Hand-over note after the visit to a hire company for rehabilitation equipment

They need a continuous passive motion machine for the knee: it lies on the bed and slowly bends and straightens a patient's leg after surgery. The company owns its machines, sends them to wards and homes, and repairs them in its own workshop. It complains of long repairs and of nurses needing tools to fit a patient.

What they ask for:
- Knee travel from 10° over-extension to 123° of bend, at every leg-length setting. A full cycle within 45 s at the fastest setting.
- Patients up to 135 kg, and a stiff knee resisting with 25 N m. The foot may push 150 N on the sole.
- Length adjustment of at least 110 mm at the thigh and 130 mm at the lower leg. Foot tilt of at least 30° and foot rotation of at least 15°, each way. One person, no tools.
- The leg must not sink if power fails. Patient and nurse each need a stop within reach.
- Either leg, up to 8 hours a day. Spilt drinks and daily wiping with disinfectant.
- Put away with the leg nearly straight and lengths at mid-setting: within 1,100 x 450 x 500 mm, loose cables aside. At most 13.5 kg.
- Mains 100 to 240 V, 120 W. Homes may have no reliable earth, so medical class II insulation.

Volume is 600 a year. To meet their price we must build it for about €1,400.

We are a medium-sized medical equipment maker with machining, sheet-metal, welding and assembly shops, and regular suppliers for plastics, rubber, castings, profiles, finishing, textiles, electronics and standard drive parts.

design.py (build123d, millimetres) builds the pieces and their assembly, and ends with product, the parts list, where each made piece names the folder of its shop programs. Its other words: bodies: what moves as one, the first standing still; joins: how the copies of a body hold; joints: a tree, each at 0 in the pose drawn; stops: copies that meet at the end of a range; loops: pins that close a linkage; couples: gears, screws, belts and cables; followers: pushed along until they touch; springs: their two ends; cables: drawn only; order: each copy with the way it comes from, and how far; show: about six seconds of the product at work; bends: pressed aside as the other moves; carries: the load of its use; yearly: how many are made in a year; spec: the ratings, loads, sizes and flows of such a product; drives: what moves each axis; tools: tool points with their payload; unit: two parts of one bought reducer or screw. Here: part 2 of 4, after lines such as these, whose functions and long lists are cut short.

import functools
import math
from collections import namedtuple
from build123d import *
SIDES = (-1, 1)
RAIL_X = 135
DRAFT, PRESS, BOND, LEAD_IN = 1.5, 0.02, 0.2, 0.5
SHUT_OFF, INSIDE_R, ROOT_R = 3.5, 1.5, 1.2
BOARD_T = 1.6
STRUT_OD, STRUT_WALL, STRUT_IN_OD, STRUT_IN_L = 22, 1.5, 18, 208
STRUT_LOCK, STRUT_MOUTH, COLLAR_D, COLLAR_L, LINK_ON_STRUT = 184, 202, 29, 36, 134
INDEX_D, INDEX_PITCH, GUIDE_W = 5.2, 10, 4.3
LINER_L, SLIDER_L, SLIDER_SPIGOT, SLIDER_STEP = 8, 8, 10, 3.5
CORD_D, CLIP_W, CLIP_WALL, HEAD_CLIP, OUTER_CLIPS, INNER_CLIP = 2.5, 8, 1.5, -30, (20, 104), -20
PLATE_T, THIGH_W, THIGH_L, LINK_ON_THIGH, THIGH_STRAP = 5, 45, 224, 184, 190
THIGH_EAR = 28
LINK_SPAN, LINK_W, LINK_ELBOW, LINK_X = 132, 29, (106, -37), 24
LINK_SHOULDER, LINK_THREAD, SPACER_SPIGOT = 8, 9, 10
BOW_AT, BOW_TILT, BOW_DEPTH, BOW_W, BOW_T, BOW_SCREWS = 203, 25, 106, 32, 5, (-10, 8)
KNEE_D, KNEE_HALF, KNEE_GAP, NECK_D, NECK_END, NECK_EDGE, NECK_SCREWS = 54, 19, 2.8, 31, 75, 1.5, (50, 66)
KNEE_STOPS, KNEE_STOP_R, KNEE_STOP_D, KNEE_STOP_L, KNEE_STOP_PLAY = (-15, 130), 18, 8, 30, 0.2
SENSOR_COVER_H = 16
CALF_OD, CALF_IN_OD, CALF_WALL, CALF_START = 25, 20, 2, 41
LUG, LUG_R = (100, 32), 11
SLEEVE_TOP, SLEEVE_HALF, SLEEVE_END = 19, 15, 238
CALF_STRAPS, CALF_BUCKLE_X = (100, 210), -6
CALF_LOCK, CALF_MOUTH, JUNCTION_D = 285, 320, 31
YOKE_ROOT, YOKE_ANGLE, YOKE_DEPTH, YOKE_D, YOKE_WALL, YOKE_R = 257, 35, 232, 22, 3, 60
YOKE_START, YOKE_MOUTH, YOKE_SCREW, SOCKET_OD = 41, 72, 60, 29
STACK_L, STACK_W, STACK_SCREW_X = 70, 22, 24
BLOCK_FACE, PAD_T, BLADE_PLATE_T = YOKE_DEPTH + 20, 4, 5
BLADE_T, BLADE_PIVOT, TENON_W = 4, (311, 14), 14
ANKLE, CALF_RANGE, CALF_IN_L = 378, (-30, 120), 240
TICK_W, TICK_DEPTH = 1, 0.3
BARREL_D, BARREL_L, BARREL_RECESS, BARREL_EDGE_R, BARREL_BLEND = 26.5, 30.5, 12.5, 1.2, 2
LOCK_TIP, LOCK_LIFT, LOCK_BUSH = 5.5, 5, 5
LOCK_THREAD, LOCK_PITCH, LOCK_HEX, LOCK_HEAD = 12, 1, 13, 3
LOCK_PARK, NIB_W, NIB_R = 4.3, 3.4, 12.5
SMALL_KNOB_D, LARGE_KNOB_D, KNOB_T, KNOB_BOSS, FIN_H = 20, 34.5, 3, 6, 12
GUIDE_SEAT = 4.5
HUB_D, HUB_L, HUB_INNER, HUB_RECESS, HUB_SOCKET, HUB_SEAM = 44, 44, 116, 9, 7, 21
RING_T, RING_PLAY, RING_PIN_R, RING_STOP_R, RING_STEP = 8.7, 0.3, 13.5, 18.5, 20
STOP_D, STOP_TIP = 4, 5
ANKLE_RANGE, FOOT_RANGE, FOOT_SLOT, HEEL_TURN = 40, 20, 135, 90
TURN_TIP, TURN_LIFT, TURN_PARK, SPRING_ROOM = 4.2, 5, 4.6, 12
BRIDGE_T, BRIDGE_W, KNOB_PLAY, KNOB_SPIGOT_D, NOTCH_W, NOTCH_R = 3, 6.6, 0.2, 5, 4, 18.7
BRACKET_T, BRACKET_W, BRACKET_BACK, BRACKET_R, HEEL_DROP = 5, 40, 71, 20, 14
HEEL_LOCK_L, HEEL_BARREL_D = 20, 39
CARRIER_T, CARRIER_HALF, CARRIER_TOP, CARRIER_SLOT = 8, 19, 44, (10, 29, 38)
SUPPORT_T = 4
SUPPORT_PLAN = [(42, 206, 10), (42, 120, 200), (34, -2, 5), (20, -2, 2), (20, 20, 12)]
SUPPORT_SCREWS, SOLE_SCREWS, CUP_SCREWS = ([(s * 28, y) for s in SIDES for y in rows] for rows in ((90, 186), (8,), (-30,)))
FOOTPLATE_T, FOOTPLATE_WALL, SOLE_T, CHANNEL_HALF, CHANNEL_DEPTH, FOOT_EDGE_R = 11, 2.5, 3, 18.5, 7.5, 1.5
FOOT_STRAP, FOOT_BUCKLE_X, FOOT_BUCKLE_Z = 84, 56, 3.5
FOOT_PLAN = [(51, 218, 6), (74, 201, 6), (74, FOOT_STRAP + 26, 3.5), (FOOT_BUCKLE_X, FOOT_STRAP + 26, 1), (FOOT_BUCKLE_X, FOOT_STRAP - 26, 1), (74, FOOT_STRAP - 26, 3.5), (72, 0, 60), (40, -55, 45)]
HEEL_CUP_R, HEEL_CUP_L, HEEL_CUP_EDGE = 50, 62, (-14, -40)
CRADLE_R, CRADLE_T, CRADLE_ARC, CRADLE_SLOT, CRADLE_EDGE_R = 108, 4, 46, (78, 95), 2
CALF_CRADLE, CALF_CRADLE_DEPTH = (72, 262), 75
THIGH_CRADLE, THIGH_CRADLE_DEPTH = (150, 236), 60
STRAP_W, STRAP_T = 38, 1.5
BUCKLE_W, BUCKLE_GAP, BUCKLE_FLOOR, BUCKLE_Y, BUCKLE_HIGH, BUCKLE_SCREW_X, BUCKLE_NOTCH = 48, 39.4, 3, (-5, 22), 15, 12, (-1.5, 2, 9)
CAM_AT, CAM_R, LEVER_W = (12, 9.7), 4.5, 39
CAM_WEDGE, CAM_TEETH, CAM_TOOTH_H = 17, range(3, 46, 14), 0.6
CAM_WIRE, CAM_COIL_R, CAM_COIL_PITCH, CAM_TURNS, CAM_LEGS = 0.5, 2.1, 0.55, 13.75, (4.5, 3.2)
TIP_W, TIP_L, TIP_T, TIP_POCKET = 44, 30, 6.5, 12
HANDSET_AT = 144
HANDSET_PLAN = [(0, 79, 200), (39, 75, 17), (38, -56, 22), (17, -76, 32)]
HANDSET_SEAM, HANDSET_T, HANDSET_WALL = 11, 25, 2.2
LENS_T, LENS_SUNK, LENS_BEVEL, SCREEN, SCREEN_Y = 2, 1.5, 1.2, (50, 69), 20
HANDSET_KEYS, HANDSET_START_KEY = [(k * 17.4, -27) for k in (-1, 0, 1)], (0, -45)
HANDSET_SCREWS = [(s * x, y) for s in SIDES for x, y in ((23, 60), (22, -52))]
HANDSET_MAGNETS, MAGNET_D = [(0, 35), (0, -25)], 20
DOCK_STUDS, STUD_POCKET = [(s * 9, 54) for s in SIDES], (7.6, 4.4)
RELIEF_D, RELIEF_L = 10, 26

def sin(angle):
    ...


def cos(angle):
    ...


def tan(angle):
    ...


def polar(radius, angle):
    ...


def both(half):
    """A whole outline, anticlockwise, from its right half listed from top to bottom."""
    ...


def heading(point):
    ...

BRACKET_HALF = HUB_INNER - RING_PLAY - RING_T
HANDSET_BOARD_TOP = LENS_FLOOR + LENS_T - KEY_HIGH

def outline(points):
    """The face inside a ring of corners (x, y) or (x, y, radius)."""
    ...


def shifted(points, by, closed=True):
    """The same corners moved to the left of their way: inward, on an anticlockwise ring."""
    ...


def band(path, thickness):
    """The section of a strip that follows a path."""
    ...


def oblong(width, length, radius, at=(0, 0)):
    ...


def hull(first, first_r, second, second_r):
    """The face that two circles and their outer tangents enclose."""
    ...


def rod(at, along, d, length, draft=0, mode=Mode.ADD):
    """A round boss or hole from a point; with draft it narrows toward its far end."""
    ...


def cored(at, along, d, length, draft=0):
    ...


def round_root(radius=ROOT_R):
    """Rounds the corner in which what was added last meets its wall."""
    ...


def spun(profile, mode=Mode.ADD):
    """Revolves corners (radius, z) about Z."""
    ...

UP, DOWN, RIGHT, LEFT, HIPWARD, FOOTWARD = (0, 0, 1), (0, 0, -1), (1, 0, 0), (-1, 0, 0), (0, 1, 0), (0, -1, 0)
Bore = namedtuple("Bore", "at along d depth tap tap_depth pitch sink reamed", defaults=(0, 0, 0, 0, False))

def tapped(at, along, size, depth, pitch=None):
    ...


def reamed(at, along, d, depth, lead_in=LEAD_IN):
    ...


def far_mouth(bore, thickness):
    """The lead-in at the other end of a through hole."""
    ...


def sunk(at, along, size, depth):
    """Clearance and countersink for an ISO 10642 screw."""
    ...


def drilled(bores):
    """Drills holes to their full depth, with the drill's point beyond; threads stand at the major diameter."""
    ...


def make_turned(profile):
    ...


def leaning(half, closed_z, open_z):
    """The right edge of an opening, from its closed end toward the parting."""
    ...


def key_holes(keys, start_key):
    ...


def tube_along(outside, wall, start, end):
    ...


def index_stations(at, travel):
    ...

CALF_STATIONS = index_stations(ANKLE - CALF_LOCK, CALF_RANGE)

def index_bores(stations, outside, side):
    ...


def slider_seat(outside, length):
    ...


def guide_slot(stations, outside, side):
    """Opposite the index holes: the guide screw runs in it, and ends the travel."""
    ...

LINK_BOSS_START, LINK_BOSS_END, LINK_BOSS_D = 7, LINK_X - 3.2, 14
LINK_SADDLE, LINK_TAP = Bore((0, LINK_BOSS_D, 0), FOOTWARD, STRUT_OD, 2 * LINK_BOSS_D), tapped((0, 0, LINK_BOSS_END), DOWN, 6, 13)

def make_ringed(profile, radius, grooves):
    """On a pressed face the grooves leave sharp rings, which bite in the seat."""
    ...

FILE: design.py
def make_hip_cap():
    with BuildPart() as part:
        spun([(8.4, 0), (11, 0), (10.8, 9.5, 2), (0, 9.5), (0, 7), (7.92, 7), (7.98, 0.8)])
    return part.part


# ---------------------------------------------------------------- Castings with a length lock; the barrel points along side x Z
def cast_sleeve(d, start, end):
    """A round sleeve along -Y whose ends fall away from the parting."""
    lean = d * tan(2)
    with BuildPart() as sleeve:
        rod((0, -start, 0), FOOTWARD, d, end - start)
        extrude(Plane.YZ * outline([(-start, 0), (-start - lean, d), (-end + lean, d), (-end, 0), (-end + lean, -d), (-start - lean, -d)]), d, both=True, mode=Mode.INTERSECT)
    return sleeve.part


def sleeve_with_barrel(d, start, end, y, tube_od, side):
    top = tube_od / 2 + BARREL_L
    with BuildPart() as part:
        add(cast_sleeve(d, start, end))
        add(Plane((0, y, 0), z_dir=(0, 0, side)) * make_turned([(0, 0), (BARREL_D / 2 + top * tan(DRAFT), 0), (BARREL_D / 2, top, BARREL_EDGE_R), (0, top)]))
        fillet(part.edges().filter_by(GeomType.BSPLINE), BARREL_BLEND)
    return part.part


def lock_features(y, tube_od, side):
    """The barrel's recess and notches, and the guide screw's boss opposite."""
    top = tube_od / 2 + BARREL_L
    cored((0, y, side * top), (0, 0, -side), SMALL_KNOB_D + 1, BARREL_RECESS, 3)
    cored((0, y, side * (top - BARREL_RECESS)), (0, 0, -side), 8.4, top - BARREL_RECESS - 5, 2)
    notch = [(-NIB_W / 2 - 0.6, side * (top + 1)), (-NIB_W / 2 - 0.3, side * (top - LOCK_PARK - 0.5)), (NIB_W / 2 + 0.3, side * (top - LOCK_PARK - 0.5)), (NIB_W / 2 + 0.6, side * (top + 1))]
    extrude(Plane.XZ.offset(-y) * outline(notch), BARREL_D / 2 + 1, both=True, mode=Mode.SUBTRACT)
    rod((0, y, 0), (0, 0, -side), 11, tube_od / 2 + GUIDE_SEAT, 3)


def lock_bores(y, tube_od, side):
    floor = tube_od / 2 + BARREL_L - BARREL_RECESS
    return [Bore((0, y, side * floor), (0, 0, -side), LOCK_THREAD - LOCK_PITCH, floor - 6, LOCK_THREAD, LOCK_BUSH + 2, LOCK_PITCH), tapped((0, y, -side * (tube_od / 2 + GUIDE_SEAT)), (0, 0, side), 4, 7)]


COLLAR_BORES = [reamed((0, COLLAR_L / 2, 0), FOOTWARD, STRUT_OD + BOND, COLLAR_L + 1, 0), *lock_bores(0, STRUT_OD, 1)]


def make_strut_collar(machined=True):
    with BuildPart() as part:
        add(sleeve_with_barrel(COLLAR_D, -COLLAR_L / 2, COLLAR_L / 2, 0, STRUT_OD, 1))
        lock_features(0, STRUT_OD, 1)
        drilled(COLLAR_BORES if machined else [])
    return part.part


def on_yoke(s, z=0):
    """A point on the yoke's leg, in a junction's frame, where X points down."""
    return s * sin(YOKE_ANGLE), -YOKE_ROOT - s * cos(YOKE_ANGLE), z


def junction_bores(side):
    inward = (-sin(YOKE_ANGLE), cos(YOKE_ANGLE), 0)
    return [reamed((0, -CALF_MOUTH, 0), HIPWARD, CALF_OD + BOND, CALF_MOUTH - SLEEVE_END + 1, 0), Bore(on_yoke(YOKE_MOUTH), inward, YOKE_D + BOND, YOKE_MOUTH - YOKE_START),
            *lock_bores(-CALF_LOCK, CALF_OD, side), tapped(on_yoke(YOKE_SCREW, -side * (YOKE_D / 2 + GUIDE_SEAT)), (0, 0, side), 4, 7)]


def make_junction(side, machined=True):
    """Joins the yoke to a calf tube, and carries the calf's length lock."""
    with BuildPart() as part:
        add(sleeve_with_barrel(JUNCTION_D, SLEEVE_END, CALF_MOUTH, -CALF_LOCK, CALF_OD, side))
        add(Pos(0, -YOKE_ROOT) * Rot(0, 0, YOKE_ANGLE) * cast_sleeve(SOCKET_OD, 0, YOKE_MOUTH))
        web = [(0, -SLEEVE_END - 8), (0, 3 - CALF_MOUTH), on_yoke(YOKE_MOUTH - 3)[:2]]
        for way in SIDES:
            extrude(outline(web) if way > 0 else -outline(web), 10.5, taper=3)
        lock_features(-CALF_LOCK, CALF_OD, side)
        rod(on_yoke(YOKE_SCREW), (0, 0, -side), 11, YOKE_D / 2 + GUIDE_SEAT, 3)
        drilled(junction_bores(side)[::-1] if machined else [])
    return part.part


# Collars are pressed on the index pins from the smooth end; each seats a spring and ends the pin's lift
LOCK_SPRING_ROOM = BARREL_L - BARREL_RECESS - LOCK_BUSH
LOCK_COLLAR = [(2.49, 0), (5.1, 0), (5.4, 0.3), (5.4, 2), (3.6, 2), (3.6, LOCK_SPRING_ROOM - LOCK_LIFT - 0.3), (3.3, LOCK_SPRING_ROOM - LOCK_LIFT), (2.49, LOCK_SPRING_ROOM - LOCK_LIFT)]
TURN_COLLAR = [(1.49, 0), (2.7, 0), (2.9, 0.2), (2.9, 2), (2.2, 2), (2.2, SPRING_ROOM - TURN_LIFT), (1.49, SPRING_ROOM - TURN_LIFT)]
LOCK_SPRING, TURN_SPRING = (0.7, 9.2, LOCK_SPRING_ROOM - 2), (0.5, 5.6, SPRING_ROOM - 2)


def make_lock_collar():
    return make_turned(LOCK_COLLAR)


def make_turn_collar():
    return make_turned(TURN_COLLAR)


HOLLOW_SCREW = [(INDEX_D / 2, 0), (5.3, 0), (LOCK_THREAD / 2, 0.7), (LOCK_THREAD / 2, LOCK_BUSH), (7.4, LOCK_BUSH), (7.4, LOCK_BUSH + LOCK_HEAD - 0.5), (6.5, LOCK_BUSH + LOCK_HEAD), (INDEX_D / 2, LOCK_BUSH + LOCK_HEAD)]
RUNOUT_R, RUNOUT_W = 5.2, 1.5 * LOCK_PITCH


def lock_hexagon():
    with BuildSketch() as sketch:
        RegularPolygon(LOCK_HEX / 2, 6, major_radius=False)
    return sketch.sketch


def make_hollow_screw():
    """Guides the lock pin, whose knurl it clears, and seats its spring; a socket spanner goes over the pin, and runs the head down on the barrel's floor."""
    with BuildPart() as part:
        spun(HOLLOW_SCREW)
        spun([(RUNOUT_R, LOCK_BUSH - RUNOUT_W), (LOCK_HEX, LOCK_BUSH - RUNOUT_W), (LOCK_HEX, LOCK_BUSH), (RUNOUT_R, LOCK_BUSH)], Mode.SUBTRACT)
        extrude(lock_hexagon(), LOCK_BUSH + LOCK_HEAD, mode=Mode.INTERSECT)
    return part.part


def make_spring(wire, outer, length):
    # The coil's envelope at its fitted length
    return make_turned([(outer / 2 - wire, 0), (outer / 2, 0), (outer / 2, length), (outer / 2 - wire, length)])


def make_knob(d, boss_d, boss_l, hole_d, hole_l):
    """A disc with a finger tab along Y; the disc's underside lies at z = 0."""
    with BuildPart() as part:
        spun([(0, 0), (d / 2, 0), (d / 2 - 0.1, KNOB_T, 0.8), (0, KNOB_T)])
        extrude(Plane.XY.offset(KNOB_T - 0.5) * outline(oblong(3.6, d - 3, 1.5)), FIN_H + 0.5, taper=2)
        extrude(Plane.YZ * outline([(-d, -1), (d, -1), (d / 2, KNOB_T), (d / 2 - 6, KNOB_T + FIN_H - 0.5, 2.5), (2.5 - d / 2, KNOB_T + FIN_H - 0.5, 2.5), (-d / 2, KNOB_T)]), d, both=True, mode=Mode.INTERSECT)
        rod((0, 0, 0), DOWN, boss_d, boss_l, DRAFT)
        cored((0, 0, -boss_l), UP, hole_d, hole_l)
    return part.part


def make_small_knob():
    """Its two nibs lie in the barrel's notches; lifted and turned a quarter, they park it on the rim, and the hands are free to slide the tubes."""
    with BuildPart() as part:
        add(make_knob(SMALL_KNOB_D, 9, KNOB_BOSS, 4.9, KNOB_BOSS))
        for s in SIDES:
            nib = outline(oblong(NIB_W, 4, 0.8, (0, s * (NIB_R - 2))))
            extrude(nib, KNOB_T - 1, taper=DRAFT)
            extrude(-nib, LOCK_PARK - KNOB_T, taper=DRAFT)
    return part.part


KNOB_SPIGOT_L = BRIDGE_T + 2 * KNOB_PLAY


def make_large_knob():
    """Turns on the pin bridge; lifted and turned a quarter, it parks on the rim by its nibs, as the small knobs do."""
    inner, tip = LARGE_KNOB_D / 2, NOTCH_R + 0.7
    with BuildPart() as part:
        add(make_knob(LARGE_KNOB_D, KNOB_SPIGOT_D, KNOB_SPIGOT_L, 1.7, 5))
        for s in SIDES:
            extrude(outline(oblong(NIB_W, 4, 0.8, (0, s * (tip - 2)))), KNOB_T - 1, taper=DRAFT)
            extrude(-outline(oblong(NIB_W, tip - inner, 0.8, (0, s * (tip + inner) / 2))), TURN_PARK - KNOB_T, taper=DRAFT)
    return part.part


BRIDGE_H = HUB_RECESS - KNOB_T - KNOB_PLAY


def make_pin_bridge():
    """Of acetal, which keeps its pitch in damp air. Pressed on a lock's two index pins; its top lies at z = 0, and the knob turns in its middle."""
    with BuildPart() as part:
        with BuildSketch():
            SlotCenterToCenter(2 * RING_PIN_R, BRIDGE_W)
            Circle(KNOB_SPIGOT_D / 2 + 3)
            Circle(KNOB_SPIGOT_D / 2 + 0.15, mode=Mode.SUBTRACT)
        extrude(amount=-BRIDGE_T)
        for s in SIDES:
            rod((s * RING_PIN_R, 0, -BRIDGE_T), DOWN, BRIDGE_W - 0.2, BRIDGE_H - BRIDGE_T, DRAFT)
            cored((s * RING_PIN_R, 0, 0), DOWN, 2.9, BRIDGE_H)
    return part.part


# ---------------------------------------------------------------- Calf frame; the knee is the origin
CALF_TUBE_END, KNEE_BOSS_D = CALF_MOUTH - LINER_L, 7
CALF_TUBE_BORES = [Bore((0, -CALF_LOCK, CALF_OD / 2), DOWN, INDEX_D, CALF_OD + 1),
                   *[Bore((0, -y, s * CALF_OD / 2), (0, 0, -s), d, 4) for y in NECK_SCREWS for s, d in ((1, KNEE_BOSS_D + 0.1), (-1, 3.6))]]


def make_calf_tube():
    with BuildPart() as part:
        tube_along(CALF_OD, CALF_WALL, CALF_START, CALF_TUBE_END)
        drilled(CALF_TUBE_BORES)
    return part.part


SLEEVE_BOTTOM, FIN_BOTTOM = -15.5, -LUG[1] - LUG_R - 1


def sleeve_section():
    half = [(10, SLEEVE_TOP), (SLEEVE_HALF, 11), *[polar(SLEEVE_HALF, -a) for a in range(0, 76, 15)], (PLATE_T / 2, SLEEVE_BOTTOM), (PLATE_T / 2, FIN_BOTTOM)]
    return [(-x, z) for x, z in half] + half[::-1]


def lug_edge():
    """What the mill leaves of the fin, in (y, z), from the foot end to the knee end."""
    y, z, edge = -LUG[0], -LUG[1] - LUG_R, SLEEVE_BOTTOM - 1.5
    return [(-SLEEVE_END - 8, edge), (y - LUG_R, edge, 5), (y - LUG_R, z, LUG_R), (y + LUG_R, z, LUG_R), (y + LUG_R, edge, 5), (8 - NECK_END, edge)]


def sleeve_bores(side):
    return [reamed((PLATE_T / 2, -LUG[0], -LUG[1]), LEFT, 10, PLATE_T + 1),
            *[tapped((side * CALF_BUCKLE_X, -y + s * BUCKLE_SCREW_X, SLEEVE_TOP), DOWN, 3, 10) for y in CALF_STRAPS for s in SIDES]]


def make_calf_sleeve(side):
    """An extrusion on the calf tube: the buckles sit on its back, and its fin is the strut's lug."""
    with BuildPart() as part:
        with BuildSketch(Plane.XZ.offset(NECK_END)):
            add(outline(sleeve_section()))
            Circle(CALF_OD / 2 + 0.1, mode=Mode.SUBTRACT)
        extrude(amount=SLEEVE_END - NECK_END)
        edge = lug_edge()
        extrude(Plane.YZ * outline([*edge, (edge[-1][0], FIN_BOTTOM - 5), (edge[0][0], FIN_BOTTOM - 5)]), PLATE_T, both=True, mode=Mode.SUBTRACT)
        drilled(sleeve_bores(side))
    return part.part


KNEE_WALL, KNEE_BOSS_WALL, NECK_SLOT, KNEE_BOSS_END = 3, 2.7, 39, 9.9
KNEE_JOURNALS, KNEE_PLAY, KNEE_MAGNET = (8, 10), 0.1, (4, 5, 2.5)
KNEE_KEY, KNEE_KEY_TIP, KNEE_KEY_Z, KEYWAY_W, KEYWAY_END = (2, 6), 5.5, -1, 2.1, 5.7
SENSOR_D, SENSOR_H, SENSOR_SEAT, SENSOR_GAP, SENSOR_EAR_T, SENSOR_WALL = 24, 10, 1, 1, 3, 2.5
SENSOR_EAR_R, SENSOR_TURN, SENSOR_COVER_R = 16.5, 45, KNEE_D / 2 - 0.6
CORD_TURN, CORD_Z, CORD_NECK_D, CORD_NECK_L, CORD_RELIEF_D, CORD_RELIEF_L = SENSOR_TURN - 90, 6, 5, 4.3, 8, 14
KNEE_PIN_END, KNEE_PIN_TOP = 1 + KNEE_WALL - KNEE_HALF, KNEE_HALF - SENSOR_SEAT - SENSOR_GAP
SENSOR_SCREWS = [polar(s * SENSOR_EAR_R, SENSOR_TURN) for s in SIDES]


def knee_room():
    """The hollow of a knee half: inside the drum, round the tube, and where the thigh plate swings."""
    wall, roof = KNEE_D / 2 - KNEE_WALL, KNEE_HALF - KNEE_WALL
    with BuildPart() as room:
        spun([(0, 0), (wall, 0), (wall - roof * tan(DRAFT), roof, INSIDE_R), (0, roof)])
        for y, pin_d in ((0, KNEE_JOURNALS[1]), (-KNEE_STOP_R, KNEE_STOP_D)):
            tip = pin_d / 2 + KNEE_BOSS_WALL
            root = tip + (roof - KNEE_GAP) * tan(DRAFT)
            add(Pos(0, y) * make_turned([(0, KNEE_GAP), (tip, KNEE_GAP), (root, roof, ROOT_R), (root + ROOT_R, roof), (0, KNEE_HALF)]), mode=Mode.SUBTRACT)
        add(cast_sleeve(CALF_OD, KNEE_D / 2 - 1, NECK_END + KNEE_D / 2))
        swing = [(KNEE_D, KNEE_D), (-KNEE_D, KNEE_D), (-KNEE_D, -NECK_SLOT), (-9, -NECK_SLOT), (-9, -KNEE_D / 2 - 1), (9, -KNEE_D / 2 - 1), (9, -NECK_SLOT), (KNEE_D, -NECK_SLOT)]
        extrude(outline(swing), KNEE_GAP)
    return room.part


def knee_bores(outer, sensor=False):
    """Reamed after moulding, for the knee pin and the stop pin."""
    end = KNEE_HALF if sensor else KNEE_PIN_TOP + 0.5 if outer else 0.5 - KNEE_PIN_END
    return [reamed((0, 0, KNEE_GAP), UP, KNEE_JOURNALS[outer] + KNEE_PLAY, end - KNEE_GAP), reamed((0, -KNEE_STOP_R, KNEE_GAP), UP, KNEE_STOP_D + KNEE_PLAY, KNEE_STOP_L / 2 + 0.2 - KNEE_GAP)]


def make_knee_half(outer, sensor=False, machined=True):
    """Half of a knee drum with its neck; Z points away from the thigh plate. Its two bosses carry the knee pin and the stop pin."""
    with BuildPart() as part:
        spun([(0, 0), (KNEE_D / 2, 0), (KNEE_D / 2 - 0.5, KNEE_HALF, 2), (0, KNEE_HALF)])
        add(cast_sleeve(NECK_D, 10, NECK_END))
        rim, end = NECK_D / 2 + 1, -NECK_END - 1
        revolve(outline([(rim - NECK_EDGE - 2, end), (rim, end), (rim, end + NECK_EDGE + 2)]), Axis.Y, mode=Mode.SUBTRACT)  # the neck's chamfer
        split(bisect_by=Plane.XY)
        if sensor:  # a pilot for the cover and a seat for the sensor, both about the pin's bore
            pilot = SENSOR_COVER_R - SENSOR_WALL - 1.15
            spun([(pilot - 1.6, KNEE_HALF), (pilot, KNEE_HALF), (pilot - 0.1, KNEE_HALF + 2), (pilot - 1.5, KNEE_HALF + 2)])
            cored((0, 0, KNEE_HALF), DOWN, SENSOR_D + 0.2, SENSOR_SEAT)
            for spot in SENSOR_SCREWS:
                cored((*spot, KNEE_HALF), DOWN, 3.2, KNEE_WALL)
        elif outer:
            spun([(0, KNEE_HALF - 1), (7.1, KNEE_HALF - 1), (7, KNEE_HALF + 2.5, 1), (0, KNEE_HALF + 2.5)])
        else:
            for y in NECK_SCREWS:
                rod((0, -y, CALF_OD / 2 - 1), UP, 8.4, NECK_D / 2 - CALF_OD / 2 + 1, 3)
        add(knee_room(), mode=Mode.SUBTRACT)
        for bore in knee_bores(outer, sensor):
            cored(bore.at, UP, bore.d - 0.6, KNEE_STOP_L / 2 - KNEE_GAP, 0.55)
        drilled(knee_bores(outer, sensor) if machined else [])
        for y in NECK_SCREWS:
            if outer:
                rod((0, -y, CALF_OD / 2 + 0.5), DOWN, KNEE_BOSS_D, CALF_OD / 2 + 0.5 + KNEE_BOSS_END, 0.6)
            cored((0, -y, -KNEE_BOSS_END), UP, *((2.9, CALF_OD / 2 + KNEE_BOSS_END - 1, 0.55) if outer else (3.8, NECK_D)))
    return part.part


KNEE_TIP_R, KNEE_PIN_R, KNEE_HEAD_R = KNEE_JOURNALS[0] / 2 - PRESS, KNEE_JOURNALS[0] / 2 + PRESS, KNEE_JOURNALS[1] / 2
KNEE_PIN = [(0, KNEE_PIN_END), (KNEE_TIP_R - 0.5, KNEE_PIN_END), (KNEE_TIP_R, KNEE_PIN_END + 0.5), (KNEE_TIP_R, -KNEE_GAP), (KNEE_PIN_R, -PLATE_T / 2), (KNEE_PIN_R, PLATE_T / 2),
            (KNEE_HEAD_R, PLATE_T / 2), (KNEE_HEAD_R, KNEE_PIN_TOP - 0.5), (KNEE_HEAD_R - 0.5, KNEE_PIN_TOP), (0, KNEE_PIN_TOP)]
KNEE_KEY_BORE = reamed((0, KNEE_PIN_R, KNEE_KEY_Z), FOOTWARD, KNEE_KEY[0] - PRESS, KNEE_PIN_R + KNEE_KEY[1] - KNEE_KEY_TIP + 0.5, 0)
MAGNET_SEAT = KNEE_MAGNET[0] + 0.1, KNEE_MAGNET[1] - 0.8


def magnet_seat():
    """Its flanks hold the magnet in line with the key, and its round ends centre it by the corners."""
    with BuildSketch() as sketch:
        SlotCenterToCenter(MAGNET_SEAT[1], MAGNET_SEAT[0], 90)
    return sketch.sketch


def make_knee_pin():
    """Slides into the thigh plate until its key finds the keyway, and is pressed on up to its shoulder. The magnet's north points the key's way, to the hip."""
    with BuildPart() as part:
        spun(KNEE_PIN)
        extrude(Plane.XY.offset(KNEE_PIN_TOP) * magnet_seat(), KNEE_MAGNET[2], dir=DOWN, mode=Mode.SUBTRACT)
        drilled([KNEE_KEY_BORE])
    return part.part


def make_knee_magnet():
    with BuildPart() as part:
        Box(*KNEE_MAGNET, align=(Align.CENTER, Align.CENTER, Align.MAX))
    return part.part


def make_knee_sensor():
    """Its ears lie on z = 0."""
    with BuildPart() as part:
        rod((0, 0, -SENSOR_SEAT), UP, SENSOR_D, SENSOR_H)
        with BuildSketch():
            SlotCenterToCenter(2 * SENSOR_EAR_R, 7, SENSOR_TURN)
            with Locations(*SENSOR_SCREWS):
                Circle(1.6, mode=Mode.SUBTRACT)
        extrude(amount=SENSOR_EAR_T)
    return part.part


def make_sensor_cover():
    """Two screws from inside the shell draw its bosses down on the sensor's ears; the notch holds the cord's relief down on the shell's pilot."""
    r, roof = SENSOR_COVER_R, SENSOR_COVER_H - SENSOR_WALL
    with BuildPart() as part:
        spun([(r - SENSOR_WALL - 1, 0), (r, 0), (r - 0.4, SENSOR_COVER_H, 3.5), (0, SENSOR_COVER_H), (0, roof), (r - SENSOR_WALL - 1.4, roof, 1)])
        for spot in SENSOR_SCREWS:
            rod((*spot, SENSOR_EAR_T), UP, 6, roof - SENSOR_EAR_T + 0.5, -DRAFT)
            cored((*spot, SENSOR_EAR_T), UP, 2.3, 9, 0.55)
        add(sensor_notch(), mode=Mode.SUBTRACT)
    return part.part


def sensor_notch():
    with BuildPart() as notch:
        half = CORD_NECK_D / 2
        extrude(Plane.YZ.rotated((0, 0, CORD_TURN)).offset(KNEE_D / 2 - 8) * outline(both([(half, CORD_Z + half, half - 0.1), leaning(half, CORD_Z + half, -1)[1]])), 12)
    return notch.part


def make_cord_relief():
    """Moulded on the sensor's cord; its neck sits in the cover's wall, from z = 0 inward."""
    r, neck, bore = CORD_RELIEF_D / 2, CORD_NECK_D / 2, CORD_D / 2
    return make_turned([(bore, -CORD_NECK_L - 2), (r, -CORD_NECK_L - 2), (r, -CORD_NECK_L), (neck, -CORD_NECK_L), (neck, 0), (r, 0), (r, 1.5), (r - 1, 2), (bore + 0.6, CORD_RELIEF_L), (bore, CORD_RELIEF_L)])


YOKE_BORES = [Bore((s * (RAIL_X - YOKE_D / 2), -YOKE_SCREW, 0), (s, 0, 0), 4.2, 4) for s in SIDES]


def make_yoke():
    """Flat in its own plane; the origin lies where its legs' lines meet the rails."""
    with BuildPart() as part:
        with BuildLine():
            FilletPolyline((-RAIL_X, -YOKE_START), (-RAIL_X, -YOKE_DEPTH), (RAIL_X, -YOKE_DEPTH), (RAIL_X, -YOKE_START), radius=YOKE_R)
        with BuildSketch(Plane((-RAIL_X, -YOKE_START, 0), z_dir=FOOTWARD)):
            Circle(YOKE_D / 2)
            Circle(YOKE_D / 2 - YOKE_WALL, mode=Mode.SUBTRACT)
        sweep()
        drilled(YOKE_BORES)
    return part.part


def stack_face(width=STACK_W, hole_d=6.6, tenon=False):
    with BuildSketch() as sketch:
        SlotOverall(STACK_L, width)
        if hole_d:
            with Locations(*[(s * STACK_SCREW_X, 0) for s in SIDES]):
                Circle(hole_d / 2, mode=Mode.SUBTRACT)
        if tenon:
            Rectangle(BLADE_T + 0.2, TENON_W + 0.2, mode=Mode.SUBTRACT)
    return sketch.sketch


YOKE_BLOCK_T, YOKE_BLOCK_W = 15, 20
YOKE_BLOCK_BORES = [Bore((-STACK_L, 0, YOKE_DEPTH - BLOCK_FACE), RIGHT, YOKE_D, 2 * STACK_L), *[tapped((s * STACK_SCREW_X, 0, 0), DOWN, 6, 12) for s in SIDES]]


def make_yoke_block():
    with BuildPart() as part:
        extrude(stack_face(YOKE_BLOCK_W, 0), -YOKE_BLOCK_T)
        drilled(YOKE_BLOCK_BORES)
    return part.part


def make_yoke_pad():
    with BuildPart() as part:
        extrude(stack_face(), PAD_T)
    return part.part


def make_blade_plate():
    with BuildPart() as part:
        extrude(stack_face(tenon=True), BLADE_PLATE_T)
    return part.part


BLADE_ROOT, BLADE_EYE_R = BLOCK_FACE + PAD_T + BLADE_PLATE_T, 8.2


def blade_face():
    """In the yoke's (y, z): a tenon in the plate, and an eye on the carriage's pin."""
    y, z, root, half = -BLADE_PIVOT[0], -BLADE_PIVOT[1], -BLADE_ROOT, STACK_W / 2 - 1
    with BuildSketch() as sketch:
        add(hull((y, z), BLADE_EYE_R, (root, 0), half))
        add(outline(oblong(30, 30, 0, (root + 15, 0))), mode=Mode.SUBTRACT)
        add(outline(oblong(2 * (BLADE_PLATE_T - 1), TENON_W, 0, (root, 0))))
    return sketch.sketch


BLADE_BORES = [reamed((-BLADE_PIVOT[0], -BLADE_PIVOT[1], BLADE_T), DOWN, 10, BLADE_T + 1)]


def make_blade():
    with BuildPart() as part:
        extrude(blade_face(), BLADE_T)
        drilled(BLADE_BORES)
    return part.part


# ---------------------------------------------------------------- Thigh frame; flat pieces lie in (y, z), with Z across
def on_bow(depth):
    return BOW_AT + depth * sin(BOW_TILT), -depth * cos(BOW_TILT)


def arc_slot(radius, start, sweep, width):
    with BuildSketch() as sketch:
        with BuildLine(mode=Mode.PRIVATE) as line:
            CenterArc((0, 0), radius, start, sweep)
        SlotArc(line.edge(), width)
    return sketch.sketch


def thigh_plate_face():
    """The knee's stop pin runs in the curved slot, which ends 5 degrees past full extension at every thigh length; the keyway clocks the knee pin."""
    half, ear, play = THIGH_W / 2, BUCKLE_W / 2, math.degrees(KNEE_STOP_PLAY / KNEE_STOP_R)
    slot = arc_slot(KNEE_STOP_R, 180 + KNEE_STOPS[0] + play, KNEE_STOPS[1] - KNEE_STOPS[0] - 2 * play, KNEE_STOP_D + 2 * KNEE_STOP_PLAY)
    with BuildSketch() as sketch:
        add(outline([(0, half), (0, -half), (THIGH_L + 8, -half, 10), (THIGH_STRAP + ear, THIGH_EAR, 3), (THIGH_STRAP - ear, THIGH_EAR, 3), (THIGH_STRAP - ear - 8, half, 8)]))
        Circle(KNEE_D / 2)
        add(slot, mode=Mode.SUBTRACT)
    return sketch.sketch


KNEE_BORE = reamed((0, 0, PLATE_T), DOWN, KNEE_JOURNALS[0], PLATE_T + 1)
THIGH_PLATE_BORES = [
    KNEE_BORE, far_mouth(KNEE_BORE, PLATE_T),
    Bore((LINK_ON_THIGH, 0, PLATE_T), DOWN, SPACER_SPIGOT, PLATE_T + 1),
    *[tapped((*on_bow(depth), PLATE_T), DOWN, 4, PLATE_T + 2) for depth in BOW_SCREWS],
    *[tapped((THIGH_STRAP + s * BUCKLE_SCREW_X, THIGH_EAR, PLATE_T / 2), FOOTWARD, 3, 7) for s in SIDES]]


def make_thigh_plate():
    with BuildPart() as part:
        extrude(thigh_plate_face(), PLATE_T)
        drilled(THIGH_PLATE_BORES)
        extrude(outline(oblong(KEYWAY_END, KEYWAY_W, 0, (KEYWAY_END / 2, 0))), PLATE_T, mode=Mode.SUBTRACT)
    return part.part


BOW_HALF = RAIL_X - PLATE_T / 2 - BOW_T / 2
BOW_PATH = [(-BOW_HALF, 20), (-BOW_HALF, -58, 45), (0, -BOW_DEPTH - 18, 150), (BOW_HALF, -58, 45), (BOW_HALF, 20)]
BOW_BORES = [sunk((s * (BOW_HALF - BOW_T / 2), 0, -depth), (s, 0, 0), 4, BOW_T + 1) for s in SIDES for depth in BOW_SCREWS]


def make_strip(path, thickness, width):
    """A flat strip, bent along a path in (x, z)."""
    with BuildPart() as part:
        extrude(Plane.XZ * band(path, thickness), width / 2, both=True)
    return part.part

def make_thigh_bow():
    with BuildPart() as part:
        add(make_strip(BOW_PATH, BOW_T, BOW_W))
        drilled(BOW_BORES)
    return part.part


def link_face():
    """From the thigh's pivot at the origin round the elbow to the strut's pivot."""
    with BuildSketch() as sketch:
        add(band([(0, 0), (*LINK_ELBOW, 30), (LINK_SPAN, 0)], LINK_W))
        with Locations((0, 0), (LINK_SPAN, 0)):
            Circle(LINK_W / 2)
    return sketch.sketch


LINK_BORES = [reamed((x, 0, PLATE_T), DOWN, 10, PLATE_T + 1) for x in (0, LINK_SPAN)]


def make_link():
    with BuildPart() as part:
        extrude(link_face(), PLATE_T)
        drilled(LINK_BORES)
    return part.part


LINK_SPACER = [(0, 0.5 - PLATE_T / 2), (SPACER_SPIGOT / 2 - 0.55, 0.5 - PLATE_T / 2), (SPACER_SPIGOT / 2 - 0.05, 1 - PLATE_T / 2), (SPACER_SPIGOT / 2 - 0.05, PLATE_T / 2), (LINK_BOSS_D / 2, PLATE_T / 2),
               (LINK_BOSS_D / 2, LINK_BOSS_END - 0.4), (LINK_BOSS_D / 2 - 0.4, LINK_BOSS_END), (0, LINK_BOSS_END)]


def make_link_spacer():
    """Welded in the thigh plate, it holds the link off as far as the strut's boss does."""
    with BuildPart() as part:
        spun(LINK_SPACER)
        drilled([LINK_TAP])
    return part.part


# ---------------------------------------------------------------- Ankle
INNER_CALF_BORES = [*index_bores(CALF_STATIONS, CALF_IN_OD, 1), Bore((-CALF_IN_OD / 2, 0, 0), RIGHT, 6.2, 4), slider_seat(CALF_IN_OD, CALF_IN_L)]


CALF_TICKS = index_stations(ANKLE - CALF_MOUTH, CALF_RANGE)


def make_inner_calf():
    """Along -Y from the ankle's axis. The length is read at the liner's mouth; ticks on both crests let one tube serve both sides."""
    with BuildPart() as part:
        tube_along(CALF_IN_OD, CALF_WALL, -HUB_SOCKET, CALF_IN_L)
        guide_slot(CALF_STATIONS, CALF_IN_OD, 1)
        drilled(INNER_CALF_BORES)
        with Locations(*[(0, -y, s * CALF_IN_OD / 2) for y in CALF_TICKS for s in SIDES]):
            Box(CALF_IN_OD, TICK_W, 2 * TICK_DEPTH, mode=Mode.SUBTRACT)
    return part.part


# An index pin is guided by its collar alone: its bore is wide, so that both pins of a bridge find their holes in the ring
RECESS_D, SPRING_BORE_D, PIN_BORE_D, RING_HOLE_D = LARGE_KNOB_D + 1, 6, 3.5, 3.2
HUB = [(0, 0), (HUB_D / 2 - 0.3, 0), (HUB_D / 2, 0.3), (HUB_D / 2, HUB_L, 2.5), (RECESS_D / 2, HUB_L), (RECESS_D / 2, HUB_L - HUB_RECESS), (0, HUB_L - HUB_RECESS)]
HUB_BORES = [
    Bore((0, HUB_D / 2, RAIL_X - HUB_INNER), FOOTWARD, CALF_IN_OD + BOND, HUB_D / 2 + HUB_SOCKET),
    tapped((0, 0, 0), UP, 6, 13),
    reamed((0, -RING_STOP_R, 0), UP, STOP_D - PRESS, 7.5)]


def pin_bores(length):
    return [Bore((s * RING_PIN_R, 0, 0), UP, PIN_BORE_D, length + 1) for s in SIDES]


def pin_ways(spring_room, length):
    drilled(pin_bores(length))
    for bore in pin_bores(length):
        cored(bore.at, UP, SPRING_BORE_D, spring_room)


NOTCH_DEPTH = TURN_PARK + 0.4


def knob_notches(rim):
    """The knob's nibs lie in them while the pins are in."""
    with BuildSketch(Plane.XY.offset(rim)) as notches:
        SlotCenterToCenter(2 * NOTCH_R, NOTCH_W, 90)
    extrude(notches.sketch, -NOTCH_DEPTH, mode=Mode.SUBTRACT)


def make_ankle_hub():
    with BuildPart() as part:
        add(make_ringed(HUB, HUB_D / 2, [HUB_SEAM]))
        knob_notches(HUB_L)
        pin_ways(SPRING_ROOM, HUB_L)
        drilled(HUB_BORES)
    return part.part


HEEL_LOCK = [(0, 0), (HUB_D / 2 - 0.3, 0), (HUB_D / 2, 0.3), (HUB_D / 2, 6, 1), (HEEL_BARREL_D / 2, 6), (HEEL_BARREL_D / 2, HEEL_LOCK_L, 1), (RECESS_D / 2, HEEL_LOCK_L),
             (RECESS_D / 2, HEEL_LOCK_L - HUB_RECESS), (0, HEEL_LOCK_L - HUB_RECESS)]
HEEL_LOCK_BORES = [tapped((0, y, 0), UP, size, HEEL_LOCK_L - HUB_RECESS + 2) for y, size in ((0, 6), (-RING_PIN_R, 4), (RING_PIN_R, 4))]


def make_heel_lock():
    with BuildPart() as part:
        spun(HEEL_LOCK)
        knob_notches(HEEL_LOCK_L)
        pin_ways(SPRING_ROOM - BRACKET_T, HEEL_LOCK_L)
        drilled(HEEL_LOCK_BORES)
    return part.part


RING = [(4.05, 0), (HUB_D / 2 - 0.3, 0), (HUB_D / 2, 0.3), (HUB_D / 2, RING_T - 0.3), (HUB_D / 2 - 0.3, RING_T), (4.05, RING_T)]
RING_SLOTS, RING_SLOT_W, RING_SLOT_DEPTH = [(-90, ANKLE_RANGE), (FOOT_SLOT, FOOT_RANGE)], STOP_D + 0.1, STOP_TIP + 0.2
RING_BORES = [
    *[Bore((*polar(RING_PIN_R, middle + step), RING_T), DOWN, RING_HOLE_D, RING_T + 1, sink=RING_HOLE_D + LEAD_IN) for middle in (0, 180) for step in range(-ANKLE_RANGE, ANKLE_RANGE + 1, RING_STEP)],
    *[tapped((0, s * RING_PIN_R, RING_T), DOWN, 4, RING_T + 2) for s in SIDES]]


def ring_slot(middle, swing):
    return arc_slot(RING_STOP_R, middle - swing, 2 * swing, RING_SLOT_W)


def make_index_ring():
    """Holes for the two index pins, and a curved slot each for the ankle's and the foot's stop pin."""
    with BuildPart() as part:
        spun(RING)
        for middle, swing in RING_SLOTS:
            extrude(Plane.XY.offset(RING_T) * ring_slot(middle, swing), RING_SLOT_DEPTH, dir=DOWN, mode=Mode.SUBTRACT)
        drilled(RING_BORES)
    return part.part


BRACKET_MID, BRACKET_END = BRACKET_HALF - BRACKET_T / 2, BRACKET_W / 2
BRACKET_PATH = [(-BRACKET_MID, -BRACKET_END), (-BRACKET_MID, BRACKET_BACK - BRACKET_T / 2, BRACKET_R), (BRACKET_MID, BRACKET_BACK - BRACKET_T / 2, BRACKET_R), (BRACKET_MID, -BRACKET_END)]
BRACKET_LOBE = [(-72, 0), (-72, -BRACKET_END), (-52, -BRACKET_END, 40), (0, -HEEL_DROP - 34, 40), (52, -BRACKET_END, 40), (72, -BRACKET_END), (72, 0)]
BRACKET_INSIDE, HEEL_STOP = BRACKET_BACK - BRACKET_T, polar(RING_STOP_R, FOOT_SLOT + HEEL_TURN)
BRACKET_BORES = [
    *[Bore((s * BRACKET_HALF, 0, z), (-s, 0, 0), d, BRACKET_T + 1) for s in SIDES for z, d in ((0, 8.1), (-RING_PIN_R, 4.2), (RING_PIN_R, 4.2))],
    *[Bore((0, y - HEEL_DROP, BRACKET_INSIDE), UP, d, BRACKET_T + 1) for y, d in ((0, 6.1), (-RING_PIN_R, SPRING_BORE_D), (RING_PIN_R, SPRING_BORE_D))],
    *[sunk((s * RING_PIN_R, -HEEL_DROP, BRACKET_INSIDE), UP, 4, BRACKET_T + 1) for s in SIDES],
    reamed((HEEL_STOP[0], HEEL_STOP[1] - HEEL_DROP, BRACKET_INSIDE), UP, STOP_D - PRESS, BRACKET_T + 1)]


def make_heel_bracket():
    """Y points up and Z from the ankle's axis to the heel."""
    with BuildPart() as part:
        add(make_strip(BRACKET_PATH, BRACKET_T, BRACKET_W))
        extrude(Plane.YZ * hull((0, 0), BRACKET_END, (0, 2 * BRACKET_BACK), BRACKET_END), BRACKET_HALF, both=True, mode=Mode.INTERSECT)
        extrude(Plane.XY.offset(BRACKET_BACK) * outline(BRACKET_LOBE), -BRACKET_T)
        drilled(BRACKET_BORES)
    return part.part


# ---------------------------------------------------------------- Footplate; Y points to the toes, Z away from the sole
def carrier_face():
    return outline(both([(CARRIER_HALF, CARRIER_TOP, 4), (CARRIER_HALF, -CARRIER_HALF, CARRIER_HALF)]))


def carrier_slots():
    x, low, high = CARRIER_SLOT
    with BuildSketch() as sketch:
        with Locations(*[(s * x, (low + high) / 2) for s in SIDES]):
            SlotCenterToCenter(high - low, 4.4, 90)
    return sketch.sketch


CARRIER_BORES = [Bore((*spot, CARRIER_T), DOWN, d, CARRIER_T + 1) for spot, d in (((0, 0), 8.1), ((-RING_PIN_R, 0), 4.2), ((RING_PIN_R, 0), 4.2))]


def make_foot_carrier():
    with BuildPart() as part:
        extrude(carrier_face(), CARRIER_T)
        extrude(carrier_slots(), CARRIER_T, mode=Mode.SUBTRACT)
        drilled(CARRIER_BORES)
    return part.part


CARRIER_SCREWS = [(s * CARRIER_SLOT[0], CARRIER_SLOT[1]) for s in SIDES]
STUD_SCREWS = [(x, HANDSET_AT + y) for x, y in DOCK_STUDS]
SUPPORT_BORES = [*[sunk((*spot, SUPPORT_T), DOWN, 3, SUPPORT_T + 1) for spot in SUPPORT_SCREWS], *[tapped((*spot, SUPPORT_T), DOWN, 4, SUPPORT_T + 2) for spot in CARRIER_SCREWS + STUD_SCREWS + SOLE_SCREWS]]


def support_face():
    return outline(both(SUPPORT_PLAN))


def make_foot_support():
    """Steel, so that the handset's magnets hold on it; two studs bear its weight and the tug of its cord."""
    with BuildPart() as part:
        extrude(support_face(), SUPPORT_T)
        drilled(SUPPORT_BORES)
    return part.part


FOOT_BACK = [(CHANNEL_HALF, FOOTPLATE_T - CHANNEL_DEPTH, ROOT_R), (CHANNEL_HALF + 0.5, FOOTPLATE_T, FOOT_EDGE_R + 0.5), (50, FOOTPLATE_T, 8), (80, 2, 0), (80, -10, 0)]


def footplate_body():
    with BuildPart() as body:
        extrude(outline(both(FOOT_PLAN)), FOOTPLATE_T + 1, taper=0.6)
        extrude(Plane.XZ * outline(both(FOOT_BACK)), 250, both=True, mode=Mode.INTERSECT)
        walls = [edge for face in body.faces() if 0 < face.normal_at().Z < 0.02 for edge in face.edges()]
        fillet([edge for face in body.faces() if face.normal_at().Z > 0.5 for edge in face.edges() if edge in walls], FOOT_EDGE_R)
    return body.part


def footplate_room(inset=FOOTPLATE_WALL):
    """What lies inset within the footplate, from below its rim, with every corner round."""
    plan, back = ([(x, y, max(r, INSIDE_R)) for x, y, r in shifted(both(half), inset)] for half in (FOOT_PLAN, FOOT_BACK))
    with BuildPart() as room:
        extrude(Plane.XY.offset(-1) * outline(plan), FOOTPLATE_T + 2, taper=0.6)
        extrude(Plane.XZ * outline(back), 250, both=True, mode=Mode.INTERSECT)
        walls = [edge for face in room.faces() if 0 < face.normal_at().Z < 0.02 for edge in face.edges()]
        fillet([edge for face in room.faces() if face.normal_at().Z > 0.5 for edge in face.edges() if edge in walls], ROOT_R)
    return room.part


FOOTPLATE_BORES = [Bore((s * FOOT_BUCKLE_X, FOOT_STRAP + t * BUCKLE_SCREW_X, FOOT_BUCKLE_Z), (-s, 0, 0), 3.2, FOOTPLATE_WALL + 1) for s in SIDES for t in SIDES]


def make_footplate(machined=True):
    with BuildPart() as part:
        add(footplate_body())
        add(footplate_room(), mode=Mode.SUBTRACT)
        for spots, d in ((SUPPORT_SCREWS + CUP_SCREWS, 3.4), (SOLE_SCREWS, 4.5)):
            for spot in spots:
                cored((*spot, FOOTPLATE_T), DOWN, d, FOOTPLATE_WALL + 1)
        drilled(FOOTPLATE_BORES if machined else [])
    return part.part


SOLE_BOSS = FOOTPLATE_T - FOOTPLATE_WALL


def make_sole():
    """Closes the footplate, and carries the heel cup. Two screws hold it to the footplate under the cup, and two, just above, both to the support's legs."""
    r = HEEL_CUP_R
    with BuildPart() as part:
        extrude(-outline(both(FOOT_PLAN)), SOLE_T, taper=DRAFT)
        fillet(part.faces().sort_by(Axis.Z)[0].edges(), FOOT_EDGE_R)
        with BuildPart(mode=Mode.PRIVATE) as cup:
            spun([(r - 1.8, -1), (r + 1.8, -1), (r + 1.1, -SOLE_T - HEEL_CUP_L), (r - 1.1, -SOLE_T - HEEL_CUP_L)])
            extrude(Plane.YZ * outline([(HEEL_CUP_EDGE[0], 0), (HEEL_CUP_EDGE[1], -SOLE_T - HEEL_CUP_L - 1, 10), (-2 * r, -SOLE_T - HEEL_CUP_L - 1), (-2 * r, 0)]), 2 * r, both=True, mode=Mode.INTERSECT)
        add(cup.part)
        fillet(edges(Select.NEW).filter_by(GeomType.CIRCLE), INSIDE_R)
        for spot in SUPPORT_SCREWS + CUP_SCREWS:
            rod((*spot, -1), UP, 8.2, SOLE_BOSS + 1, 1)
            round_root()
            cored((*spot, 0), UP, 4, SOLE_BOSS)
        for spot in SOLE_SCREWS:
            rod((*spot, -1), UP, 9, SOLE_BOSS + 1, 1)
            round_root()
            cored((*spot, 0), UP, 4.4, SOLE_BOSS, -0.6)
        drilled([sunk((*spot, -SOLE_T), UP, 4, SOLE_T) for spot in SOLE_SCREWS])
    return part.part


# ---------------------------------------------------------------- Cradles, straps and buckles
def cradle_path(beyond=0):
    """About the centre of its arc: the trough, a crest each side, and a flange that falls outward."""
    crest = Vector(*polar(CRADLE_R, CRADLE_ARC - 90)) + Vector(*polar(14, CRADLE_ARC))
    edge = crest + Vector(*polar(30 + beyond, -25))
    return [(-edge.X, edge.Y), (-crest.X, crest.Y, 9), (0, -CRADLE_R / cos(CRADLE_ARC), CRADLE_R), (crest.X, crest.Y, 9), (edge.X, edge.Y)]


CRADLE_HALF = 112


def make_cradle(length, straps):
    floor = -CRADLE_R - CRADLE_T
    with BuildPart() as part:
        add(make_strip(cradle_path(), CRADLE_T, length + 10))
        extrude(Plane.XY.offset(floor) * outline(oblong(2 * CRADLE_HALF, length, 12)), 60, taper=DRAFT, mode=Mode.INTERSECT)
        rim = [edge for face in part.faces() if abs(face.normal_at().Z) < 0.2 for edge in face.edges()]
        fillet([edge for face in part.faces() if face.normal_at().Z > 0.5 for edge in face.edges() if edge in rim], CRADLE_EDGE_R)
        for y in straps:
            for s in SIDES:
                slot = oblong(CRADLE_SLOT[1] - CRADLE_SLOT[0] + 1, STRAP_W + 2, 1.5, (s * sum(CRADLE_SLOT) / 2, y))
                extrude(-(Plane.XY.offset(floor + 55) * outline(slot)), 35, taper=DRAFT, mode=Mode.SUBTRACT)
    return part.part


def make_calf_cradle():
    return make_cradle(CALF_CRADLE[1] - CALF_CRADLE[0], [sum(CALF_CRADLE) / 2 - y for y in CALF_STRAPS])


def make_thigh_cradle():
    return make_cradle(THIGH_CRADLE[1] - THIGH_CRADLE[0], [THIGH_STRAP - sum(THIGH_CRADLE) / 2])


def cradle_centre(depth):
    return CRADLE_R + CRADLE_T / 2 - depth


STRAP_BEND = 4


def sling_path(depth, buckle_x, buckle_z, tails):
    """Under a cradle, up through its slots and out through both buckles; tails: the corners beyond each buckle, outward and up."""
    radius, level = CRADLE_R + CRADLE_T / 2 + STRAP_T / 2, buckle_z + BUCKLE_FLOOR + STRAP_T / 2
    edge, centre = buckle_x + BUCKLE_Y[0] - 1.5, cradle_centre(depth)
    slope = heading(complex(edge, level - centre)) + math.degrees(math.asin(radius / math.hypot(edge, level - centre)))
    left, right = ([(s * edge, level, STRAP_BEND), *[(s * (buckle_x + x), level + z, r) for x, z, r in tail]] for s, tail in zip(SIDES, tails))
    return [*left[::-1], (0, centre - radius / cos(slope), radius), *right]


CALF_SLING = sling_path(CALF_CRADLE_DEPTH, RAIL_X + CALF_BUCKLE_X, SLEEVE_TOP, [[(28, 0, STRAP_BEND), (28, -44, 0)], [(27, 0, 8), (48, -34, 0)]])
THIGH_SLING = sling_path(THIGH_CRADLE_DEPTH, RAIL_X, THIGH_EAR, [[(37, 0, 8), (37, -36, 0)], [(27, 0, 8), (44, -5, 0)]])
FOOT_LEVEL = FOOT_BUCKLE_X + BUCKLE_FLOOR + STRAP_T / 2
FOOT_LOOP = [(-FOOT_LEVEL - 9, 146), (-FOOT_LEVEL, 50, 80), (-FOOT_LEVEL, -50, 35), (0, -78, 45), (FOOT_LEVEL, -50, 35), (FOOT_LEVEL, 45, 60), (FOOT_LEVEL + 10, 106, 35), (38, 142)]


def make_calf_strap():
    return make_strip(CALF_SLING, STRAP_T, STRAP_W)


def make_thigh_strap():
    return make_strip(THIGH_SLING, STRAP_T, STRAP_W)


def make_foot_strap():
    return make_strip(FOOT_LOOP, STRAP_T, STRAP_W)


def tip_pocket(beyond=0):
    with BuildPart() as pocket:
        extrude(-(Plane.XZ * outline(oblong(STRAP_W + 0.6, STRAP_T + 0.4, 0))), TIP_POCKET, taper=0.9)
        if beyond:
            extrude(Plane.XZ * outline(oblong(STRAP_W + 0.6, STRAP_T + 0.4, 0)), beyond)
    return pocket.part


def make_strap_tip():
    """Sewn to the strap's end through its four eyelets."""
    with BuildPart() as part:
        extrude(outline(both([(TIP_W / 2, TIP_L, TIP_W / 2 - 1), (TIP_W / 2, 0, 2)])), TIP_T / 2, taper=3)
        fillet(part.faces().sort_by(Axis.Z)[-1].edges(), 1.5)
        mirror(about=Plane.XY)
        add(tip_pocket(), mode=Mode.SUBTRACT)
        with GridLocations(9, 0, 4, 1):
            with Locations((0, TIP_POCKET / 2)):
                Cylinder(0.8, 2 * TIP_T, mode=Mode.SUBTRACT)
    return part.part


BUCKLE_BORES = [Bore((s * BUCKLE_W / 2, *CAM_AT), (-s, 0, 0), 2.95, 6) for s in SIDES]
CAM_COIL_START, CAM_COIL_L = -BUCKLE_GAP / 2 - 0.6, CAM_TURNS * CAM_COIL_PITCH
CAM_SPRING_R = CAM_COIL_R + CAM_WIRE / 2 + 0.05
CAM_SPRING_TIPS = [(-CAM_COIL_R, CAM_LEGS[0], CAM_COIL_START), (-CAM_LEGS[1], CAM_COIL_R, CAM_COIL_START + CAM_COIL_L)]


def make_buckle(machined=True):
    """X lies across the strap, which runs out along Y."""
    length, middle, cheek = BUCKLE_Y[1] - BUCKLE_Y[0], sum(BUCKLE_Y) / 2, (BUCKLE_W - BUCKLE_GAP) / 2
    with BuildPart() as part:
        extrude(outline(oblong(BUCKLE_W, length, 2, (0, middle))), BUCKLE_HIGH, taper=1)
        gap = [(BUCKLE_GAP / 2 + 0.2, BUCKLE_HIGH + 1, 0), (BUCKLE_GAP / 2, BUCKLE_FLOOR, 0.6)]
        extrude(Plane.XZ * outline(both(gap)), length, both=True, mode=Mode.SUBTRACT)
        side = [(BUCKLE_Y[0] - 1, -1), (BUCKLE_Y[1] + 1, -1), (BUCKLE_Y[1] + 1, 7), (BUCKLE_Y[1] - cheek, BUCKLE_HIGH, 4), (5, BUCKLE_HIGH, 4), (BUCKLE_Y[0] - 1, 7)]
        extrude(Plane.YZ * outline(side), BUCKLE_W, both=True, mode=Mode.INTERSECT)
        start, end, floor = BUCKLE_NOTCH
        extrude(Plane.YZ * outline([(start, floor), (end, floor), (end + 0.2, BUCKLE_HIGH), (start - 0.2, BUCKLE_HIGH)]), BUCKLE_W, both=True, mode=Mode.SUBTRACT)
        seat = oblong(3, 2 * CAM_SPRING_R + 0.2, 0, (CAM_COIL_START + 1, CAM_AT[0] + 0.1))  # takes the spring's fixed leg
        extrude(Plane.XY.offset(CAM_AT[1] - CAM_SPRING_R - 0.3) * outline(seat), BUCKLE_HIGH, taper=-0.6, mode=Mode.SUBTRACT)
        drilled([sunk((s * BUCKLE_SCREW_X, 0, BUCKLE_FLOOR), DOWN, 3, BUCKLE_FLOOR + 1) for s in SIDES])
        drilled(BUCKLE_BORES if machined else [])
    return part.part


def on_cam(angle, under=0):
    """A point of the teeth's spiral, which starts on the strap under the pin and rises toward the tail: it bears at the same wedge angle however far it bites."""
    start = CAM_AT[1] - BUCKLE_FLOOR - STRAP_T
    return polar(start * math.exp(tan(CAM_WEDGE) * math.radians(angle)) - under, angle - 90)


def lever_section():
    teeth = [on_cam(angle + turn, under) for angle in CAM_TEETH for turn, under in ((-CAM_TEETH.step / 2, CAM_TOOTH_H), (-3, 0), (3, 0))]
    back = teeth[-1][0]
    return [(-CAM_R, CAM_R, CAM_R), (-CAM_R, teeth[0][1], CAM_R - 0.5), *teeth, (back, 2, 1), (16, 1.2, 1), (16, 3.8, 1), (8, CAM_R, 20)]


def make_buckle_lever():
    """Z is its pin, and the tab points to the strap's tail. A spring lays the teeth on the strap: the load draws them tighter, a pull on the tail or a lift of the tab frees them."""
    with BuildPart() as part:
        extrude(outline(lever_section()), LEVER_W / 2, taper=0.6)
        cored((0, 0, 0), UP, 3.05, LEVER_W / 2, -0.55)
        mirror(about=Plane.XY)
        floor = CAM_COIL_START + CAM_COIL_L + CAM_WIRE  # a pocket for the spring's coil and a slit for its leg
        cored((0, 0, floor), DOWN, 2 * CAM_SPRING_R + 0.4, LEVER_W / 2, -0.55)
        extrude(-(Plane.XY.offset(floor) * outline(oblong(CAM_R + 1, 0.9, 0, (-CAM_R / 2 - 0.5, CAM_SPRING_R - 0.45)))), LEVER_W / 2, taper=-0.6, mode=Mode.SUBTRACT)
    return part.part


def make_buckle_spring():
    """About the lever's pin: one leg bears in the buckle's cheek, the other in the lever."""
    # The coil's envelope
    half, (low, high) = CAM_WIRE / 2 + 0.02, (tip[2] for tip in CAM_SPRING_TIPS)
    with BuildPart() as part:
        spun([(CAM_COIL_R - half, low - half), (CAM_COIL_R + half, low - half), (CAM_COIL_R + half, high + half), (CAM_COIL_R - half, high + half)])
        for tip, along, length in zip(CAM_SPRING_TIPS, (FOOTWARD, RIGHT), CAM_LEGS):
            rod(tip, along, CAM_WIRE, length)
    return part.part


# ---------------------------------------------------------------- Handset; its back lies at z = 0
@functools.cache
def handset_body(front, inset=0):
    face = Plane.XY.offset(HANDSET_SEAM) * outline(shifted(both(HANDSET_PLAN), inset))
    with BuildPart() as body:
        extrude(face if front else -face, (HANDSET_T - HANDSET_SEAM if front else HANDSET_SEAM) - inset, taper=4)
        fillet(body.faces().sort_by(Axis.Z)[-1 if front else 0].edges(), 6 - inset)
    return body.part


HANDSET_END, HANDSET_TOP = HANDSET_PLAN[-1][1], outline(both(HANDSET_PLAN)).bounding_box().max.Y


def relief_hole():
    with BuildPart() as hole:
        rod((0, HANDSET_END - 5, HANDSET_SEAM), HIPWARD, RELIEF_D - 2.5, 10)
    return hole.part


def make_handset_back():
    top = HANDSET_BOARD_TOP - BOARD_T
    with BuildPart() as part:
        add(handset_body(False))
        add(handset_body(False, HANDSET_WALL), mode=Mode.SUBTRACT)
        for spot in HANDSET_SCREWS:
            rod((*spot, 1), UP, 8.8, top - 1, DRAFT)
            cored((*spot, 0), UP, 5.4, top - 3, DRAFT)
            cored((*spot, top), DOWN, 2.4, 3)
        for spot in HANDSET_MAGNETS:
            rod((*spot, 1), UP, MAGNET_D + 4.2, 4, DRAFT)
            cored((*spot, 0), UP, MAGNET_D + 0.1, 3)
        for spot in DOCK_STUDS:
            rod((*spot, 1), UP, STUD_POCKET[0] + 4, STUD_POCKET[1] + 1, DRAFT)
            cored((*spot, 0), UP, *STUD_POCKET, DRAFT)
        add(relief_hole(), mode=Mode.SUBTRACT)
    return part.part


def lens_windows():
    with BuildSketch() as sketch:
        key_holes(HANDSET_KEYS, HANDSET_START_KEY)
        add(outline(oblong(SCREEN[0] + 0.4, SCREEN[1] + 0.4, 0.5, (0, SCREEN_Y))))
    return sketch.sketch
